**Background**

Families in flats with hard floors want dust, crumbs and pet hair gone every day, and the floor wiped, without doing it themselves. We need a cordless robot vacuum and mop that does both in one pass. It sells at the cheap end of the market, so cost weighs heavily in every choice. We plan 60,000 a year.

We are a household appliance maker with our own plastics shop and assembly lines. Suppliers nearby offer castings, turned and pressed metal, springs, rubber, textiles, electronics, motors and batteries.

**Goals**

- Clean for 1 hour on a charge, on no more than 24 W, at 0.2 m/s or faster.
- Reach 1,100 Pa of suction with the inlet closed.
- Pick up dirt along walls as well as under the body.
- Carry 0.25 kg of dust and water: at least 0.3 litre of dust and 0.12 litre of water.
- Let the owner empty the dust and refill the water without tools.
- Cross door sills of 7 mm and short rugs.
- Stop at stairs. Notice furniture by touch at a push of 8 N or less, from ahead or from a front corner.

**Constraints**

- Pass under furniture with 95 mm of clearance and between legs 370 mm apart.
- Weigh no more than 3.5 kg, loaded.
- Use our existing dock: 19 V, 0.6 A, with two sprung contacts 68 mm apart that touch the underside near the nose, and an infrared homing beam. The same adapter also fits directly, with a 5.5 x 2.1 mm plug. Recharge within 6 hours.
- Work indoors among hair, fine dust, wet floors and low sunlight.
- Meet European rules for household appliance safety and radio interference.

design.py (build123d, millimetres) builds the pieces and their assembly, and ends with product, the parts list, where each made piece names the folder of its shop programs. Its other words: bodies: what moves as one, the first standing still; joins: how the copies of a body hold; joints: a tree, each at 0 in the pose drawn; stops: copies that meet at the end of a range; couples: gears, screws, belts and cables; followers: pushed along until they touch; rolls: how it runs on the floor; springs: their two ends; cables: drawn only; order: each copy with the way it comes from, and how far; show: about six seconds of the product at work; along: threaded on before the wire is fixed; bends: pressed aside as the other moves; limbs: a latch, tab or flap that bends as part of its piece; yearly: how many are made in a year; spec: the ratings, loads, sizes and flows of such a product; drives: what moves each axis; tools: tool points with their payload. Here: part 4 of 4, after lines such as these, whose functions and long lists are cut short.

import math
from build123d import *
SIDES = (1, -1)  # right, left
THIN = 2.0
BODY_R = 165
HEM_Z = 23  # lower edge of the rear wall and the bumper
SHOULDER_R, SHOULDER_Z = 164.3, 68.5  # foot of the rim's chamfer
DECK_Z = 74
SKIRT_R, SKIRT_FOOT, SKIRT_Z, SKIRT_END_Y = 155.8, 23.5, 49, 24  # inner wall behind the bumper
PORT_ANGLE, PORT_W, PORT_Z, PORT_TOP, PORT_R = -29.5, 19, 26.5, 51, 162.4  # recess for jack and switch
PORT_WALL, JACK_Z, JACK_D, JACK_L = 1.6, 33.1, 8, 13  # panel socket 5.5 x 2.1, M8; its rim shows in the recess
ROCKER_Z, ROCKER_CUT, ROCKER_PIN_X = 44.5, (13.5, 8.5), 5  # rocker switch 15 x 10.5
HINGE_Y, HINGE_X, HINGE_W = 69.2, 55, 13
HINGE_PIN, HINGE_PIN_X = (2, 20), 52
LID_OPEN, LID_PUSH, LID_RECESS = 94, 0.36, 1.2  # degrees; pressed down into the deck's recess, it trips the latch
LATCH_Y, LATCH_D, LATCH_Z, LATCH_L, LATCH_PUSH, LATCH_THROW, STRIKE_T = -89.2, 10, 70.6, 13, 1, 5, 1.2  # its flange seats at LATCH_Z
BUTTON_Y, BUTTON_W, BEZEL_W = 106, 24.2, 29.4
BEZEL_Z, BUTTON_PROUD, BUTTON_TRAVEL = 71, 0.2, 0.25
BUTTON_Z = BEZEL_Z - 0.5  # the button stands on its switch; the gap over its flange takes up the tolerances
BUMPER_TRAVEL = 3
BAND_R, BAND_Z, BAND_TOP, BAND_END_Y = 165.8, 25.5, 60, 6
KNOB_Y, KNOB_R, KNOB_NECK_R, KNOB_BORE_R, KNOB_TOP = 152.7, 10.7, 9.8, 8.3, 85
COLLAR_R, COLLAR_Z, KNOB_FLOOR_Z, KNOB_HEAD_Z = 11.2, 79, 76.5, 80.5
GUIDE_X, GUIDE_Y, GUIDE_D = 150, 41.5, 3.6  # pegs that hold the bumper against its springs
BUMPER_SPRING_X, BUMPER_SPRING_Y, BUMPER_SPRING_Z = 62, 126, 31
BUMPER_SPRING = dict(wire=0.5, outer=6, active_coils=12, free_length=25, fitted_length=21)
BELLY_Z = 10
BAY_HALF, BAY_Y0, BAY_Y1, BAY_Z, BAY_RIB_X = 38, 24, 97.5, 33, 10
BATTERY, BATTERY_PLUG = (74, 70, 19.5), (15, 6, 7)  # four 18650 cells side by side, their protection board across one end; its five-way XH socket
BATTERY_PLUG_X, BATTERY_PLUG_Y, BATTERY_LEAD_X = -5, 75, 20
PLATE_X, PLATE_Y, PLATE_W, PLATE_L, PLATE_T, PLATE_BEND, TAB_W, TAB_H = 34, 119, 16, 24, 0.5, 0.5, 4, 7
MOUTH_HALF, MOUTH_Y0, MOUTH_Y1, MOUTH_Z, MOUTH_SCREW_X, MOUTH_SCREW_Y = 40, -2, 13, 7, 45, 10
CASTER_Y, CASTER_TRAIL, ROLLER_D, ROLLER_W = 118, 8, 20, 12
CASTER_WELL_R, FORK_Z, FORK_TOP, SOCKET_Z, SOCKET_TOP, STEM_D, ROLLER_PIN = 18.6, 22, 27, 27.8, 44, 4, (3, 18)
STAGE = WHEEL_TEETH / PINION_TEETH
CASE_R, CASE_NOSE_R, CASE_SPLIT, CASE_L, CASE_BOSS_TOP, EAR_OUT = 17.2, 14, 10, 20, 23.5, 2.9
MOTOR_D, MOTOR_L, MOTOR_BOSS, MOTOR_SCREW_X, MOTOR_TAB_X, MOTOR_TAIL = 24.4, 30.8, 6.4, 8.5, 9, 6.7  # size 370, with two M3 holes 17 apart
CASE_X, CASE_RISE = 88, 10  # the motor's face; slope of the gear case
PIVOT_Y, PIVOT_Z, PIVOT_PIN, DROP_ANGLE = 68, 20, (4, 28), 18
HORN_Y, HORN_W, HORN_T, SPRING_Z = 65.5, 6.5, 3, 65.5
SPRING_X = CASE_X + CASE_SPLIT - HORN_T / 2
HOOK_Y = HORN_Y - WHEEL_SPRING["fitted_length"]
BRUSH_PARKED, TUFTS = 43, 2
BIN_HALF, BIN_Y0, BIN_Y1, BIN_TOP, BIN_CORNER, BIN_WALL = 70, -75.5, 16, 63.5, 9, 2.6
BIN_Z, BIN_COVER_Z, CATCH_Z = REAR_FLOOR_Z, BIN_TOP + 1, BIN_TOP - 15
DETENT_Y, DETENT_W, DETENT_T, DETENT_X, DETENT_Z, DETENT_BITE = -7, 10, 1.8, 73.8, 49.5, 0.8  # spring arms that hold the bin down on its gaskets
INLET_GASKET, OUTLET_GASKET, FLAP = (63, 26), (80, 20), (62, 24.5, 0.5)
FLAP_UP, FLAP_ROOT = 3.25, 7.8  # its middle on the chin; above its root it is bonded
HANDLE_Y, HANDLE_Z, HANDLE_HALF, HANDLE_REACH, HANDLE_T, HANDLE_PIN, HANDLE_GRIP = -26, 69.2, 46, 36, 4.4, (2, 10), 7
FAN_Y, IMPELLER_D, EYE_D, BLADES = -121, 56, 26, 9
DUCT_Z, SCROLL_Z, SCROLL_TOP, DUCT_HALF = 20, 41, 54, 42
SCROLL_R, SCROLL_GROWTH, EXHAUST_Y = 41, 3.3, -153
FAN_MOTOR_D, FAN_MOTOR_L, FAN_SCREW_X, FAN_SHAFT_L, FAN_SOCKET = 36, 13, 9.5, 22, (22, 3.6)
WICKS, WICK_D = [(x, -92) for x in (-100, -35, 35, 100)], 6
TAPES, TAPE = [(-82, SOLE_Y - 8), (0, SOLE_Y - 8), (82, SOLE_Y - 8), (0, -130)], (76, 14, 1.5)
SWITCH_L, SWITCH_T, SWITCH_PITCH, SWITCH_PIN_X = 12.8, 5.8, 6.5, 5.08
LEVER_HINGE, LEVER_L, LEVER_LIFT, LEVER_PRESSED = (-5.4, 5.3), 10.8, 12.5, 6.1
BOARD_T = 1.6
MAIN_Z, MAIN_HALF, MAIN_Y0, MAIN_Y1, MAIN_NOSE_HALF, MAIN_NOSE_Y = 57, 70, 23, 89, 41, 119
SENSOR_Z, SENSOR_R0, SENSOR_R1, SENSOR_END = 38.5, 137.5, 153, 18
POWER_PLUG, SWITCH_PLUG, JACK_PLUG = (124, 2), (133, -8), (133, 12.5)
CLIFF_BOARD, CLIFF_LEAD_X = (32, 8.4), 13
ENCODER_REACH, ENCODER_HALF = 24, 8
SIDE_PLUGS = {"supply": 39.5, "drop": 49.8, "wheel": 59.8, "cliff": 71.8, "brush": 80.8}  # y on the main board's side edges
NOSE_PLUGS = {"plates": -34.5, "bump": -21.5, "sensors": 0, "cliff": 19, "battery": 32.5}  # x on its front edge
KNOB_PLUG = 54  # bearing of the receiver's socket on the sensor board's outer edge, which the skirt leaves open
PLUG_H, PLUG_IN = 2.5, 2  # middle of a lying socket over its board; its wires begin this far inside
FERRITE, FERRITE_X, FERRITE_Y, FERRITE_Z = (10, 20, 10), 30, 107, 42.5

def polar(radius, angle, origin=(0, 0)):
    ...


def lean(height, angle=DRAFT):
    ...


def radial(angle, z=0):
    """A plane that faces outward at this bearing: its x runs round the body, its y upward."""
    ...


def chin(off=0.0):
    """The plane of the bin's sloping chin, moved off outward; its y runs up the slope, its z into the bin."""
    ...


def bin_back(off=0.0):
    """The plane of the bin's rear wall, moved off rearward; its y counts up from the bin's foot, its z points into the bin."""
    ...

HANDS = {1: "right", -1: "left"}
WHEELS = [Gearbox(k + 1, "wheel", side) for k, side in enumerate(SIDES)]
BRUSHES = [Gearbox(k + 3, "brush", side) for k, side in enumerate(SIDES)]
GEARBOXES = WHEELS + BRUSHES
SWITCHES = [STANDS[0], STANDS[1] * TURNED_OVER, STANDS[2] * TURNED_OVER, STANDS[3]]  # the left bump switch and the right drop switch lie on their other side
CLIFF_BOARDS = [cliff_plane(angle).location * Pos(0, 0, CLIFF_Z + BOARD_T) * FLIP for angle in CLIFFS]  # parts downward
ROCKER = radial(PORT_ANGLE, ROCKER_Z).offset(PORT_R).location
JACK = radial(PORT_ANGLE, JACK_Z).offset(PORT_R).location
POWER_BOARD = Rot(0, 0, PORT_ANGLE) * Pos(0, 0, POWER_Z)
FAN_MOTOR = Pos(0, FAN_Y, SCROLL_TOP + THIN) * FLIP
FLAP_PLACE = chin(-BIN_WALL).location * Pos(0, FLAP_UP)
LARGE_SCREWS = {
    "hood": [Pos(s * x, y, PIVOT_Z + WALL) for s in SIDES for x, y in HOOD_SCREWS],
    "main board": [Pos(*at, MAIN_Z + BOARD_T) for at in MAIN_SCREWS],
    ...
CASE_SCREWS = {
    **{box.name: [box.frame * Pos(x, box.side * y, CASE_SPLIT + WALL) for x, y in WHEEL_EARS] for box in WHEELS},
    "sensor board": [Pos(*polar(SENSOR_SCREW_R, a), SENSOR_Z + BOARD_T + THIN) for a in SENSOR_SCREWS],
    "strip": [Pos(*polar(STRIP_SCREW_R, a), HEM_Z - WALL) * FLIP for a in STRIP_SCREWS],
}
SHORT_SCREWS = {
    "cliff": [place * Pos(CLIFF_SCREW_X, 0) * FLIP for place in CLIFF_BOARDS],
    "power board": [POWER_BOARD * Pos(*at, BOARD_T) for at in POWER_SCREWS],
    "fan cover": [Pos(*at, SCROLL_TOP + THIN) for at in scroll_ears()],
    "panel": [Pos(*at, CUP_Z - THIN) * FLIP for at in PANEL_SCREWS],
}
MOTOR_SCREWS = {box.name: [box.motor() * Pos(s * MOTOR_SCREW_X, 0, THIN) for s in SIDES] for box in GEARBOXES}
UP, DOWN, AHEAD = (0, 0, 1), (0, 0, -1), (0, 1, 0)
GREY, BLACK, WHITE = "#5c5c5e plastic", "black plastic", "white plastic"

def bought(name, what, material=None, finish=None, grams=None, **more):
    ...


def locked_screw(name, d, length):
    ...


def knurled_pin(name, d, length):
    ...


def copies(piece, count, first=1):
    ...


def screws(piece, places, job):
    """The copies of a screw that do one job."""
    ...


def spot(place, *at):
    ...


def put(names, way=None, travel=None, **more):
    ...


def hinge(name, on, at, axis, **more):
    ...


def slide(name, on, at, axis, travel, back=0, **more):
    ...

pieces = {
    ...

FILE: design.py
    **bought("Hook tape", "low-profile hook-and-loop tape 76 x 14, 1.5 closed: moulded hook side self-adhesive, knitted loop side to sew on", "nylon fabric", "black fabric", 0.5),
    **bought("Gear pin", "ISO2338 2x16"), **knurled_pin("Hinge pin", *HINGE_PIN), **knurled_pin("Handle pin", *HANDLE_PIN), **knurled_pin("Pivot pin", *PIVOT_PIN), **knurled_pin("Roller pin", *ROLLER_PIN),
    **bought("Jack", "JACK 5.5x2.1", "pbt", "#48484a plastic", 2),
    **bought("Jack nut", "panel nut M8 x 1, 10 across flats, 2 thick", "brass", "nickel", 0.6, threads=[{"male": False, "d": JACK_D, "pitch": 1, "from": [0, 0, 0], "to": [0, 0, -2]}]),
    **bought("Fan sleeve", "round spacer M3 x 4, bore 3.2, outside 6, nylon", "pa66", WHITE, 0.1), **bought("Fan washer", "large washer ISO 7093 M3", "steel", "zinc steel", 0.35),
    **bought("Caster ring", "ORING 3x0.8"),
    **bought("Large screw", "TAPPING 2.9x9.5"), **bought("Case screw", "TAPPING 2.2x9.5"), **bought("Short screw", "TAPPING 2.2x6.5"),
    **bought("Fan screw", "TAPPING 2.9x13"), **bought("Long screw", "TAPPING 2.2x13"), **bought("Switch screw", "TAPPING 1.9x10"),
    **locked_screw("Motor screw", 3, 4), **locked_screw("Fan motor screw", 2, 4), **locked_screw("Hub screw", 2, 6),
}

bodies = {
    "frame": ["Chassis-1"],
    "bumper": ["Bumper-1", "Window-1", "Knob-1", "Receiver-1", "Bumper strip-1", *screws("Case screw", CASE_SCREWS, "strip")],
    "lid": ["Lid-1", "Latch strike-1", *copies("Hinge pin", 2)],
    "latch": ["Latch plunger-1"],
    "button": ["Button-1", "Start switch plunger-1"],  # the button only rests on the plunger
    "main switch": ["Main switch rocker-1"],
    "bin": ["Dust bin-1", "Bin cover-1", "Bin flap-1", "Inlet gasket-1", "Cover gasket-1", "Filter gasket-1", "Filter frame-1", "Filter mesh-1", "Filter foam-1", "HEPA filter-1"],
    "bin handle": ["Bin handle-1", *copies("Handle pin", 2)],
    "fan": ["Fan motor shaft-1", "Impeller-1", "Impeller shroud-1"],
    "caster": ["Caster fork-1", "Caster stem-1", "Caster ring-1", "Roller pin-1"],
    "caster roller": ["Caster roller-1"],
}
joints = [
    slide("bumper", "frame", [0, GUIDE_Y, HEM_Z], [0, -1, 0], BUMPER_TRAVEL),  # hit on a flank, it goes half as far aside and back, and trips that side's switch alone
    hinge("lid", "frame", [0, HINGE_Y, DECK_Z], [-1, 0, 0], range=[-LID_PUSH, LID_OPEN], holds_by=["Latch strike-1", "Latch plunger-1"]),
    slide("latch", "frame", [0, LATCH_Y, LATCH_Z], DOWN, LATCH_PUSH, LATCH_THROW),
    slide("button", "frame", [0, BUTTON_Y, BUTTON_Z], DOWN, BUTTON_TRAVEL),
    hinge("main switch", "frame", spot(ROCKER, 0, 0, 0.75), DOWN, range=[0, 22]),
    slide("bin", "frame", [0, HANDLE_Y, BIN_TOP], UP, 60, comes_out=True, holds_by="hand", after={"lid": LID_OPEN}),  # its detents hold it seated; past them the hand carries it
    hinge("bin handle", "bin", [0, HANDLE_Y, HANDLE_Z], [1, 0, 0], range=[0, 182], after={"lid": LID_OPEN}, holds_by="hand"),
    hinge("fan", "frame", [0, FAN_Y, SCROLL_TOP], UP),
    hinge("caster", "frame", [0, CASTER_Y, SOCKET_TOP - 5], UP),
    hinge("caster roller", "caster", [0, CASTER_Y - CASTER_TRAIL, ROLLER_D / 2], [-1, 0, 0]),
]
joins = [
    *[[pin, "Lid-1", "press"] for pin in copies("Hinge pin", 2)], ["Latch strike-1", "Lid-1", "glue"], ["Latch barrel-1", "Housing-1", "snap"],
    ["Main switch-1", "Housing-1", "snap"], ["Start switch-1", "Main board-1", "solder"],
    ["Window-1", "Bumper-1", "glue"], ["Knob-1", "Bumper-1", "glue"], ["Receiver-1", "Bumper-1", "glue"],
    *[[piece, "Chassis-1", "glue"] for piece in copies("Charging plate", 2) + copies("Felt washer", 2) + copies("Ferrite ring", 2)],
    ["Caster stem-1", "Caster fork-1", "press"], ["Roller pin-1", "Caster fork-1", "press"],
    ["Bin cover-1", "Dust bin-1", "snap"], ["Tank top-1", "Chassis-1", "snap"],  # the user takes both off and puts them back
    ["Cover gasket-1", "Bin cover-1", "glue"], ["Filter gasket-1", "HEPA filter-1", "glue"], ["Battery pad-1", "Battery door-1", "glue"],
    ["Bin flap-1", "Dust bin-1", "glue"], ["Inlet gasket-1", "Dust bin-1", "glue"], *[[pin, "Bin handle-1", "press"] for pin in copies("Handle pin", 2)],
    ["Outlet gasket-1", "Fan duct-1", "glue"], ["Impeller-1", "Fan motor shaft-1", "press"],
    ["Fan scroll-1", "Fan duct-1", "weld"], ["Impeller shroud-1", "Impeller-1", "weld"], ["Tank top-1", "Tank tray-1", "weld"],  # ultrasonic
    ["Tank cap-1", "Tank top-1", "press"], *[[wick, "Tank tray-1", "press"] for wick in copies("Wick", len(WICKS))],
    *[[tape, "Tank tray-1", "glue"] for tape in copies("Hook tape", len(TAPES))], *[["Cloth-1", tape, "sew"] for tape in copies("Hook tape", len(TAPES))],  # the cloth peels off with the loop sides
]
stops = [
    {"joint": "bumper", "at": 0, "between": ["Bumper strip-1", "Chassis-1"]}, {"joint": "bumper", "at": BUMPER_TRAVEL, "between": ["Bumper strip-1", "Chassis-1"]},
    {"joint": "lid", "at": LID_OPEN, "between": ["Lid-1", "Housing-1"]}, {"joint": "bin", "at": 0, "between": ["Dust bin-1", "Chassis-1"]},
    {"joint": "button", "at": BUTTON_TRAVEL, "between": ["Start switch plunger-1", "Start switch-1"]},
    {"joint": "bin handle", "at": 0, "between": ["Bin handle-1", "Bin cover-1"]},
]
followers = [{"joint": "latch", "between": ["Latch plunger-1", "Latch strike-1"], "toward": -1}]  # it rises only once a press has unlocked it
limbs = [{"name": "flap", "of": "Bin flap-1", "box": [[-FLAP[0], -FLAP[1], -1], [FLAP[0], FLAP_ROOT, 2]], "at": spot(FLAP_PLACE, 0, FLAP_ROOT, FLAP[2]), "axis": [-1, 0, 0], "range": [0, 60]}]
for side, hand in HANDS.items():
    x = side * (DETENT_X - DETENT_T / 2)
    limbs.append({"name": f"{hand} detent", "of": "Bin cover-1", "box": [[x - 3, DETENT_Y - DETENT_W / 2 - 1, DETENT_Z - 6], [x + 3, DETENT_Y + DETENT_W / 2 + 1, BIN_COVER_Z - 3.2]],
                  "at": [x, DETENT_Y, BIN_COVER_Z - 3.2], "axis": [0, side, 0], "range": [0, 5]})
    followers.append({"joint": f"{hand} detent", "between": [f"{hand} detent", "Housing-1"], "toward": -1})
springs = [{"copy": f"Bumper spring-{k + 1}", "from": ["frame", [s * BUMPER_SPRING_X, BUMPER_SPRING_Y, BUMPER_SPRING_Z]],
            "to": ["bumper", [s * BUMPER_SPRING_X, BUMPER_SPRING_Y + BUMPER_SPRING["fitted_length"], BUMPER_SPRING_Z]]} for k, s in enumerate(SIDES)]
# Fan: 56 mm at 15000 rpm gives about 1100 Pa with the mouth shut. Wheels and brushes: 56.3 to 1 at 73% efficiency.
# Their bridges limit the wheel motors to 0.85 A and the brush motors to 0.65 A, which gives the peaks.
drives = [{"joint": "fan", "by": ["Fan motor-1", "Fan motor shaft-1"], "rated": 0.008, "peak": 0.02, "speed": 90000, "brake": False}]
couples, gearbox_steps = [], []

for k, (name, place, pusher) in enumerate(zip(("right bump switch", "left bump switch", "right drop switch", "left drop switch"), SWITCHES, ("Bumper-1", "Bumper-1", "Wheel motor-1", "Wheel motor-2"))):
    bodies[name] = [f"Microswitch lever-{k + 1}"]
    joints.append(hinge(name, "frame", spot(place, *LEVER_HINGE, SWITCH_T / 2), tuple(-Plane(place).z_dir), range=[0, 10.5]))
    followers.append({"joint": name, "between": [bodies[name][0], pusher], "toward": -1})

for box in GEARBOXES:
    n, name, is_wheel = box.number, box.name, box in WHEELS
    k, kind = 1 if box.side > 0 else 2, "Wheel" if is_wheel else "Brush"
    case, cover, can, rotor = f"{name.capitalize()} case-1", f"{name.capitalize()} cover-1", f"{kind} motor-{k}", f"{kind} motor shaft-{k}"
    gears = [f"{piece}-{n}" for piece in ("Output gear", "Second gear", "First gear", "Motor pinion")]
    pins, bushes, shaft = copies("Gear pin", 2, 2 * n - 1), copies("Bush", 2, 2 * n - 1), f"Output shaft-{n}"
    carrier, axis = (f"{HANDS[box.side]} arm", (-1, 0, 0)) if is_wheel else ("frame", (0, 0, box.side))
    turning = [name, f"{name} second gear", f"{name} first gear", f"{name} rotor"]
    for body, gear in zip(turning, gears):
        bodies[body] = [gear]
    bodies[name] += [shaft, f"{kind} hub-{k}", f"Hub screw-{n}"]
    bodies[turning[3]].append(rotor)
    joins += [[gears[0], shaft, "press"], [gears[3], rotor, "press"], [bushes[0], case, "press"], [bushes[1], cover, "press"], *[[pin, case, "press"] for pin in pins]]
    couples += [{"follows": turning[i + 1], "drive": turning[i], "ratio": -STAGE, "between": [gears[i + 1], gears[i]]} for i in range(3)]
    drives.append({"joint": name, "by": [can, rotor], "brake": False, **({"rated": 0.15, "peak": 0.6, "speed": 450} if is_wheel else {"rated": 0.05, "peak": 0.3, "speed": 900})})
    steps = [put(case), put(bushes[0], box.out, 20), put([can, rotor], box.back, 20), put(screws("Motor screw", MOTOR_SCREWS, name), box.out, 20), put(gears[3], box.out, 20),
             put(pins, box.out, 25), put(gears[2], box.out, 25), put(gears[1], box.out, 25), put(f"@{name} shaft", box.out, 25), put(f"@{name} cover", box.out, 25)]
    gearbox_steps += [{"group": f"{name} shaft", "steps": [put(shaft), put(gears[0], box.out, 20)]}, {"group": f"{name} cover", "steps": [put(cover), put(bushes[1], box.back, 20)]}]
    if is_wheel:
        hood, board, magnet, pivot, tyre = f"{name.capitalize()} hood-1", f"Encoder board-{k}", f"Encoder magnet-{k}", f"Pivot pin-{k}", f"Tyre-{k}"
        bodies[carrier] = [case, cover, can, board, pivot, *pins, *bushes, *screws("Motor screw", MOTOR_SCREWS, name), *screws("Case screw", CASE_SCREWS, name)]
        bodies[name].append(tyre)
        bodies[turning[3]].append(magnet)
        joints.append(hinge(carrier, "frame", [box.side * (CASE_X + CASE_SPLIT), PIVOT_Y, PIVOT_Z], [1, 0, 0], range=[0, DROP_ANGLE], lifted=True))
        joins += [[pivot, case, "press"], [board, can, "solder"], [magnet, rotor, "press"], [tyre, f"Wheel hub-{k}", "press"]]
        stops += [{"joint": carrier, "at": at, "between": [case, hood]} for at in (0, DROP_ANGLE)]
        springs.append({"copy": f"Wheel spring-{k}", "from": ["frame", [box.side * SPRING_X, HOOK_Y, SPRING_Z]], "to": [carrier, [box.side * SPRING_X, HORN_Y, SPRING_Z]]})
        gearbox_steps.append({"group": f"{name} rim", "steps": [put(f"Wheel hub-{k}"), put(tyre, box.out, 20)]})
        steps += [put(screws("Case screw", CASE_SCREWS, name), box.out, 20), put(pivot, box.out, 30), put(board, box.back, 10), put(magnet, box.back, 10),
                  put(f"@{name} rim", box.out, 20), put(f"Hub screw-{n}", box.out, 15)]
    else:
        tufts = copies("Tuft", TUFTS, TUFTS * (k - 1) + 1)
        bodies[name] += tufts
        joins += [[f"Brush hub-{k}", tuft, "overmould"] for tuft in tufts]
        gearbox_steps.append({"group": f"{name} star", "steps": [put(tufts), put(f"Brush hub-{k}", UP, 15)]})
    joints += [hinge(body, carrier, spot(box.on(i, CASE_SPLIT)), axis) for i, body in enumerate(turning)]
    gearbox_steps.append({"group": f"{name} drive", "steps": steps})

bin_up, outward = tuple(bin_back().z_dir), tuple(radial(PORT_ANGLE).z_dir)
order = [
    put("Chassis-1"),
    put(copies("Charging plate", 2), DOWN, 15),
    {"group": "caster", "steps": [put("Caster fork-1"), put("Caster stem-1", DOWN, 40), put("Caster roller-1", DOWN, 25), put("Roller pin-1", (1, 0, 0), 25), put("Caster ring-1", UP, 10)]},
    put(copies("Cliff lens", 6), UP, 40), put(copies("Cliff board", 3), UP, 40), put(screws("Short screw", SHORT_SCREWS, "cliff"), UP, 40),
    *[put([f"Microswitch-{k}", f"Microswitch lever-{k}"], UP, 30) for k in range(1, 5)], put(copies("Switch screw", 4), UP, 40),
    *gearbox_steps,
    *[put(f"@{box.name} drive", UP, 70) for box in BRUSHES], put(copies("Long screw", 6), UP, 50),
    *[put(f"@{box.name} drive", UP, 70) for box in WHEELS],
    put(["Right wheel hood-1", "Left wheel hood-1"], UP, 60), put(screws("Large screw", LARGE_SCREWS, "hood"), UP, 60), put(copies("Wheel spring", 2), UP, 15),
    {"group": "impeller", "steps": [put("Impeller-1"), put("Impeller shroud-1", DOWN, 10)]},
    {"group": "fan head", "steps": [put("Fan cover-1"), put(["Fan motor-1", "Fan motor shaft-1"], UP, 20), put(copies("Fan motor screw", 2), DOWN, 15), put("@impeller", DOWN, 15)]},
    {"group": "fan", "steps": [put("Fan duct-1"), put("Fan scroll-1", UP, 10), put("Outlet gasket-1", AHEAD, 10), put("@fan head", UP, 20), put(screws("Short screw", SHORT_SCREWS, "fan cover"), UP, 20)]},
    put(copies("Fan pad", 2), UP, 30), put("@fan", UP, 50), *[put(copies(piece, 2), UP, 40) for piece in ("Fan sleeve", "Fan washer", "Fan screw")],
    put(copies("Bumper spring", 2), UP, 30),
    put(["Sensor board-1", "Power board-1"], UP, 50), put(["Sensor hood-1", *copies("Ferrite ring", 2)], UP, 40),
    put(screws("Case screw", CASE_SCREWS, "sensor board") + screws("Short screw", SHORT_SCREWS, "power board"), UP, 50),
    {"group": "controller", "steps": [put("Main board-1"), put(["Start switch-1", "Start switch plunger-1"], UP, 10)]},
    put("@controller", UP, 20), put(screws("Large screw", LARGE_SCREWS, "main board"), UP, 20),
    {"group": "mouth", "steps": [put("Suction mouth-1"), put("Mouth lip-1", UP, 15)]},
    put("@mouth", DOWN, 40), put(screws("Large screw", LARGE_SCREWS, "mouth"), DOWN, 15),
    {"group": "cassette", "steps": [put("HEPA filter-1"), put("Filter gasket-1", tuple(-v for v in bin_up), 10)]},
    {"group": "filter", "steps": [put("Filter frame-1"), *[put(layer, tuple(-v for v in bin_up), 20) for layer in ("Filter mesh-1", "Filter foam-1", "@cassette")]]},
    {"group": "bin top", "steps": [put("Bin cover-1"), put("Cover gasket-1", DOWN, 20), put("Bin handle-1", UP, 10), *[put(f"Handle pin-{k + 1}", (s, 0, 0), 12) for k, s in enumerate(SIDES)]]},
    {"group": "bin", "steps": [put("Dust bin-1"), put("Inlet gasket-1", tuple(-chin().z_dir), 10), put("Bin flap-1", tuple(chin().z_dir), 50), put("@filter", tuple(bin_back().y_dir), 50), put("@bin top", UP, 20)]},
    {"group": "lid", "steps": [put("Lid-1"), *[put(f"Hinge pin-{k + 1}", (s, 0, 0), 25) for k, s in enumerate(SIDES)], put("Latch strike-1", DOWN, 10)]},
    {"group": "top", "steps": [put("Housing-1"), put(["Main switch-1", "Main switch rocker-1"], outward, 25), put("Jack-1", outward, 20), put("Jack nut-1", tuple(-v for v in outward), 15),
                               put(["Latch barrel-1", "Latch plunger-1"], UP, 20), put("Button-1", UP, 15), put("Bezel-1", UP, 10),
                               put("@bin", UP, 60),
                               put("@lid", UP, 20), put("Lid surround-1", UP, 10), put("Top panel-1", UP, 15), put(screws("Short screw", SHORT_SCREWS, "panel"), DOWN, 60)]},
    put("@top", UP, 60), put(screws("Large screw", LARGE_SCREWS, "housing"), DOWN, 60),
    {"group": "bumper", "steps": [put("Bumper-1"), put("Window-1", AHEAD, 150), put("Receiver-1", UP, 10), put("Knob-1", UP, 10)]},
    put("@bumper", AHEAD, 170),  # the receiver's lead is plugged in under the skirt first
    put("Bumper strip-1", DOWN, 30), put(screws("Case screw", CASE_SCREWS, "strip"), DOWN, 30),
    {"group": "door", "steps": [put("Battery door-1"), put("Battery pad-1", UP, 10)]},
    put("Battery-1", DOWN, 40), put("@door", turn={"at": [0, BAY_Y1, BELLY_Z + THIN], "axis": [1, 0, 0], "angle": 7}, path=[[0, -3.2, -0.4], [0, 0, -15]]),
    put(screws("Large screw", LARGE_SCREWS, "door"), DOWN, 20), put("@caster", DOWN, 50),
    put(copies("Felt washer", 2), DOWN, 15), *[put(f"@{box.name} star", DOWN, 15) for box in BRUSHES], put(copies("Hub screw", 2, 3), DOWN, 15),
    {"group": "tank", "steps": [put("Tank tray-1"), put(copies("Wick", len(WICKS)), DOWN, 10), put("Tank top-1", UP, 10), put("Tank cap-1", UP, 10), put(copies("Hook tape", len(TAPES)), DOWN, 5), put("Cloth-1", DOWN, 5)]},
    put("@tank", DOWN, 35),
]


def lead(d, colour, *corners, moving="frame", carried=0):
    """A cable along straight runs, bent round at their corners; its first runs may ride on a moving body."""
    points = [Vector(*corner) for corner in corners]
    ways = [(b - a).normalized() for a, b in zip(points, points[1:])]
    through = [(0, points[0], ways[0])]
    for k, (corner, before, after) in enumerate(zip(points[1:], ways, ways[1:])):
        cut = lean(3.3 * d, before.get_angle(after) / 2)
        through += [(k, corner - before * cut, before), (k + 1, corner + after * cut, after)]
    through.append((len(ways), points[-1], ways[-1]))
    return {"d": d, "finish": f"{colour} plastic",
            "through": [[moving if run < carried else "frame", [round(v, 2) for v in at], [round(v, 3) for v in way]] for run, at, way in through]}


def loom(d, colours, *corners, row=None, **more):
    """Wires side by side, which lie flat in the socket that they end in, the first on pin 1.
    row: the way that the pins count where they start; between its two end runs the loom is twisted to meet it."""
    points = [Vector(*corner) for corner in corners[::-1]]
    ways = [(b - a).normalized() for a, b in zip(points, points[1:])]

    def laid(twist):
        across, shifts = Vector(UP).cross(ways[0]), []
        for k, (before, after) in enumerate(zip(ways[:1] + ways, ways + ways[-1:])):
            if 1 < k < len(ways):
                across = across.rotate(Axis((0, 0, 0), before), twist / (len(ways) - 2))
            mitre = across.dot(after) / (1 + before.dot(after))
            shifts.append(across - before * mitre)
            across -= (before + after) * mitre
        return shifts

    shifts = laid(laid(0)[-1].get_signed_angle(row, ways[-1]) if row else 0)
    return [lead(d, colour, *[at + shift * d * (k - (len(colours) - 1) / 2) for at, shift in zip(points, shifts)][::-1], **more) for k, colour in enumerate(colours)]


def side_plug(side, job, out=10, pin=0):
    """The last run of a cable, into its socket on the main board."""
    return [(side * (MAIN_HALF + gap), SIDE_PLUGS[job] + pin, MAIN_Z + BOARD_T + PLUG_H) for gap in (out, -PLUG_IN)]


def nose_plug(job, rising_from=None, out=8, pin=0):
    x, z = NOSE_PLUGS[job] + pin, MAIN_Z + BOARD_T + PLUG_H
    return ([(x, MAIN_NOSE_Y + out, rising_from)] if rising_from else []) + [(x, MAIN_NOSE_Y + out, z), (x, MAIN_NOSE_Y - PLUG_IN, z)]


def service_loop(plug, dy, top):
    """Slack over the power board, so that the housing lifts 60 mm before its leads are unplugged."""
    return [spot(POWER_BOARD, plug[0] - back, plug[1] + dy, top + rise) for back, rise in ((0, 0), (0, 6), (17, 6), (17, 17), (4, 17))]


def plate_tab(side, rise=0):
    return side * PLATE_X, PLATE_Y - PLATE_L / 2, BELLY_Z + TAB_H + rise


def cliff_pad(k, rise=0):
    return spot(CLIFF_BOARDS[k], CLIFF_LEAD_X, 0, -rise)


def cliff_row(k):
    return -Plane(CLIFF_BOARDS[k]).y_dir


def switch_pin(k, pin, out=0):
    return spot(SWITCHES[k], pin * SWITCH_PIN_X, -5 - out, SWITCH_T / 2)


def ring(side, end, dx=0, dz=0):
    """A point on a ferrite ring's axis, behind it (-1) or before it (1)."""
    return side * FERRITE_X + dx, FERRITE_Y + FERRITE[2] / 2 + end * 9, FERRITE_Z + dz


# Rails
#   Pack 14.4 V (16.8 V charged), 1.7 A in use, 4.1 A with all four motors stalled: battery lead (two contacts a pole), 5 A fuse and a MOSFET on the main board.
#     The main switch works that MOSFET's gate through the supply loom and the power board, and so cuts all drives; the button pauses them.
#   Charge 19 V, 0.6 A: from the plates' leads, or from the jack's lead through the power board's fuse and the supply loom, to the main board's charger chip,
#     which holds 0.6 A and 16.8 V and watches the pack's thermistor by itself.
#   Logic 3.3 V, 0.3 A: the main board's step-down converter; it feeds controller, gyroscope and all sensors.
# Drives and sensors, all on the main board
#   Wheel motors: a DRV8870 bridge each, limited to 0.85 A; five-way wheel looms, which also carry the encoders' Hall signals.
#   Brush motors: a DRV8870 bridge each, limited to 0.65 A; two-way brush leads. The four shunts tell the controller of a stall.
#     Red joins each motor's plus to pin 1 on the right and to pin 2 on the left, so that both brushes sweep inward.
#   Fan, 1.1 A: its own driver, set by a PWM line and read by a tacho line; four-way fan lead.
#   Bump and drop switches: inputs with pull-ups; their own leads, on common and normally open. Cliff boards: three analogue inputs; four-way leads, with a pulsed and a steady supply.
#   Sensor board: six analogue inputs and three receivers; twelve-way ribbon. Receiver in the knob: a three-way lead to the sensor board.
SENSOR_LEAD, CLIFF_LEAD = ("red", "yellow", "black"), ("orange", "red", "yellow", "black")
RIBBON_Z, KNOB_LEAD_Z, GAP_R = SENSOR_Z + BOARD_T + PLUG_H, KNOB_FLOOR_Z + 1.5, 159
cables = [
    # the battery's lead has 80 mm to spare, so that the pack comes out of its bay and is unplugged there
    *loom(1.4, ("red", "red", "white", "black", "black"), *[(BATTERY_PLUG_X, BATTERY_PLUG_Y, BAY_Z + BATTERY_PLUG[2] + rise) for rise in (0, 7)], (BATTERY_PLUG_X, BAY_Y0 + 12, FERRITE_Z + 2),
          (BATTERY_LEAD_X, BAY_Y0 + 12, FERRITE_Z), (BATTERY_LEAD_X, BAY_Y1 - 9, FERRITE_Z), ring(1, -1), *nose_plug("battery", FERRITE_Z, 10)),
    *loom(1.2, ("orange", "black", "yellow"), spot(POWER_BOARD, *POWER_PLUG, 9), spot(POWER_BOARD, *POWER_PLUG, 30), (83, -62, 58), (83, -45, 62.5), *side_plug(1, "supply", 13)),
    *[lead(1.2, colour, *service_loop(SWITCH_PLUG, dy, 9), spot(ROCKER, x, 0, -25), spot(ROCKER, x, 0, -16.5)) for colour, dy, x in (("orange", -1.25, 0), ("black", 1.25, ROCKER_PIN_X))],
    *[lead(1.2, colour, *service_loop(JACK_PLUG, dy, 7.5), spot(JACK, JACK_PLUG[1] + dy, 12, -22), spot(JACK, 1.5 * dy, 0, -20), spot(JACK, 1.5 * dy, 0, -JACK_L)) for colour, dy in (("red", -1), ("black", 1))],
    *loom(1.2, ("blue", "yellow", "red", "black"), spot(FAN_MOTOR, -FAN_SOCKET[0], 0, -FAN_SOCKET[1]), spot(FAN_MOTOR, -60, 0, -FAN_SOCKET[1]), (-83, -75, 59), (-83, -55, 59), (-83, -40, 62), *side_plug(-1, "supply", 13)),
    lead(1.4, "red", plate_tab(1), plate_tab(1, 10), (20, 101, 37), (-26, 101, FERRITE_Z - 2), ring(-1, 1, -1, -2), *nose_plug("plates", FERRITE_Z, 13, 1)),
    lead(1.4, "black", plate_tab(-1), plate_tab(-1, 8), (-29, 103, 34), (-27, 99, FERRITE_Z + 1.5), ring(-1, 1, -1.5, 1.5), *nose_plug("plates", 50, 9, -1)),
    *loom(0.9, ("red", *["grey"] * 11), (0, SENSOR_R0, RIBBON_Z), *nose_plug("sensors", RIBBON_Z)),
    # the receiver's lead lies in a long loop behind the bumper, which so comes right off before it is unplugged
    *loom(0.8, SENSOR_LEAD, (0, KNOB_Y + 1.9, KNOB_LEAD_Z), (0, GAP_R - 0.6, KNOB_LEAD_Z), (0, GAP_R - 0.6, DECK_Z - 1), (0, GAP_R + 1, SHOULDER_Z - 1),
          *[(*polar(GAP_R + 1, a), BAND_TOP) for a in range(90, 29, -10)], *[(*polar(GAP_R - 1, a), SKIRT_Z + 3) for a in (30, 42, KNOB_PLUG)],
          *[(*polar(r, KNOB_PLUG), RIBBON_Z) for r in (GAP_R - 1, SENSOR_R1 - PLUG_IN)], moving="bumper", carried=10),
    *[lead(1, colour, switch_pin(k, pin, -1), (*switch_pin(k, pin, -1)[:2], 54), *[(side * x, y + pin * 1.4, 54) for x, y in ((108, 94), (82, 119), (54, 135.5))],
           *nose_plug("bump", 54, 16.5 + pin * 1.4, 0.5 * side if pin else 2 * side))
      for k, side in enumerate(SIDES) for colour, pin in (("white", 0), ("black", -1))],
    *loom(0.9, CLIFF_LEAD, cliff_pad(1), cliff_pad(1, 12), (17, 131, 35), *nose_plug("cliff", 45, 11), row=cliff_row(1)),
    *loom(0.9, CLIFF_LEAD, cliff_pad(0), cliff_pad(0, 9), (129, 46, 33), (119, 59, 37), (116, 62, 62), (105, 80, 62), (85, 81, 56), *side_plug(1, "cliff", 11)),
    *loom(0.9, CLIFF_LEAD, cliff_pad(2), cliff_pad(2, 9), (-119, 59, 37), (-116, 62, 62), (-105, 80, 62), (-85, 81, 56), *side_plug(-1, "cliff", 11), row=cliff_row(2)),
]
for k, side in enumerate(SIDES):
    socket = WHEELS[k].encoder() * Pos(ENCODER_REACH, 0, BOARD_T + PLUG_H)
    cables += [
        *loom(1, ("blue", *SENSOR_LEAD, "green"), spot(socket), spot(socket, 10, 0, 0), (side * 74, 86, 44), (side * 78, 69, 52), *side_plug(side, "wheel"), row=Plane(socket).y_dir, moving=f"{HANDS[side]} arm", carried=1),
        lead(1.2, "red", spot(BRUSHES[k].motor(), MOTOR_TAB_X, 0, -MOTOR_L - 1.8), (side * 76, 104, 68.6), (side * 83, 94, 62), *side_plug(side, "brush", 12, -1)),
        lead(1.2, "black", spot(BRUSHES[k].motor(), -MOTOR_TAB_X, 0, -MOTOR_L - 1.8), (side * 72, 100, 68.6), (side * 80, 94, 62), *side_plug(side, "brush", 9, 1)),
        *[lead(1, colour, switch_pin(k + 2, -pin), switch_pin(k + 2, -pin, 4), (side * (78 + 2 * pin), 18, 53), *side_plug(side, "drop", 9 + 2 * pin, 2 * pin - 1)) for colour, pin in (("white", 0), ("black", 1))],
    ]


def sweeping(turns, **more):
    return {"right brush": 360 * turns, "left brush": 360 * turns, "fan": 1080 * turns, **more}

product = {
    "name": "Robot vacuum and mop",
    "yearly": 60000,
    "pieces": pieces,
    "bodies": bodies,
    "joins": joins,
    "joints": joints,
    "stops": stops,
    "couples": couples,
    "followers": followers,
    "springs": springs,
    "drives": drives,
    "limbs": limbs,
    "bends": [[tuft, "Caster roller-1"] for tuft in copies("Tuft", 2 * TUFTS)],
    "rolls": {"along": AHEAD, "wheels": [["right wheel", "Tyre-1"], ["left wheel", "Tyre-2"], ["caster roller", "Caster roller-1"]]},  # it also steers, by the wheels' difference
    "tools": [{"on": "Suction mouth-1", "at": [0, (MOUTH_Y0 + MOUTH_Y1) / 2, MOUTH_Z], "payload_kg": 0.25}],
    "cables": cables,
    "order": order,
    "show": [
        {"move": {"button": BUTTON_TRAVEL}, "seconds": 0.3},
        {"move": sweeping(5, roll=450, button=0, flap=45), "seconds": 2, "steady": True},
        {"move": sweeping(5.5, roll=453, bumper=BUMPER_TRAVEL), "seconds": 0.3},
        {"move": sweeping(8, roll=300, bumper=0, caster=180, flap=0), "seconds": 1.1},
        {"move": {"lid": -LID_PUSH}, "seconds": 0.2},
        {"move": {"lid": LID_OPEN}, "seconds": 0.8},
        {"move": {"bin handle": 90}, "seconds": 0.5},
        {"move": {"bin": 60}, "seconds": 0.9},
    ],
    "spec": {"size": [2 * BODY_R, 2 * BODY_R, KNOB_TOP], "grams": 2900, "volts": 14.4, "watts": 24, "run_hours": 1,
             "flows": [{"of": "air", "bar": 0.011, "in": [0, (MOUTH_Y0 + MOUTH_Y1) / 2, BELLY_Z + 2], "out": [-SCROLL_R + 10, EXHAUST_Y + 4, (SCROLL_Z + THIN + SCROLL_TOP) / 2], "open": {"flap": 45}, "bore": 4}]},
}
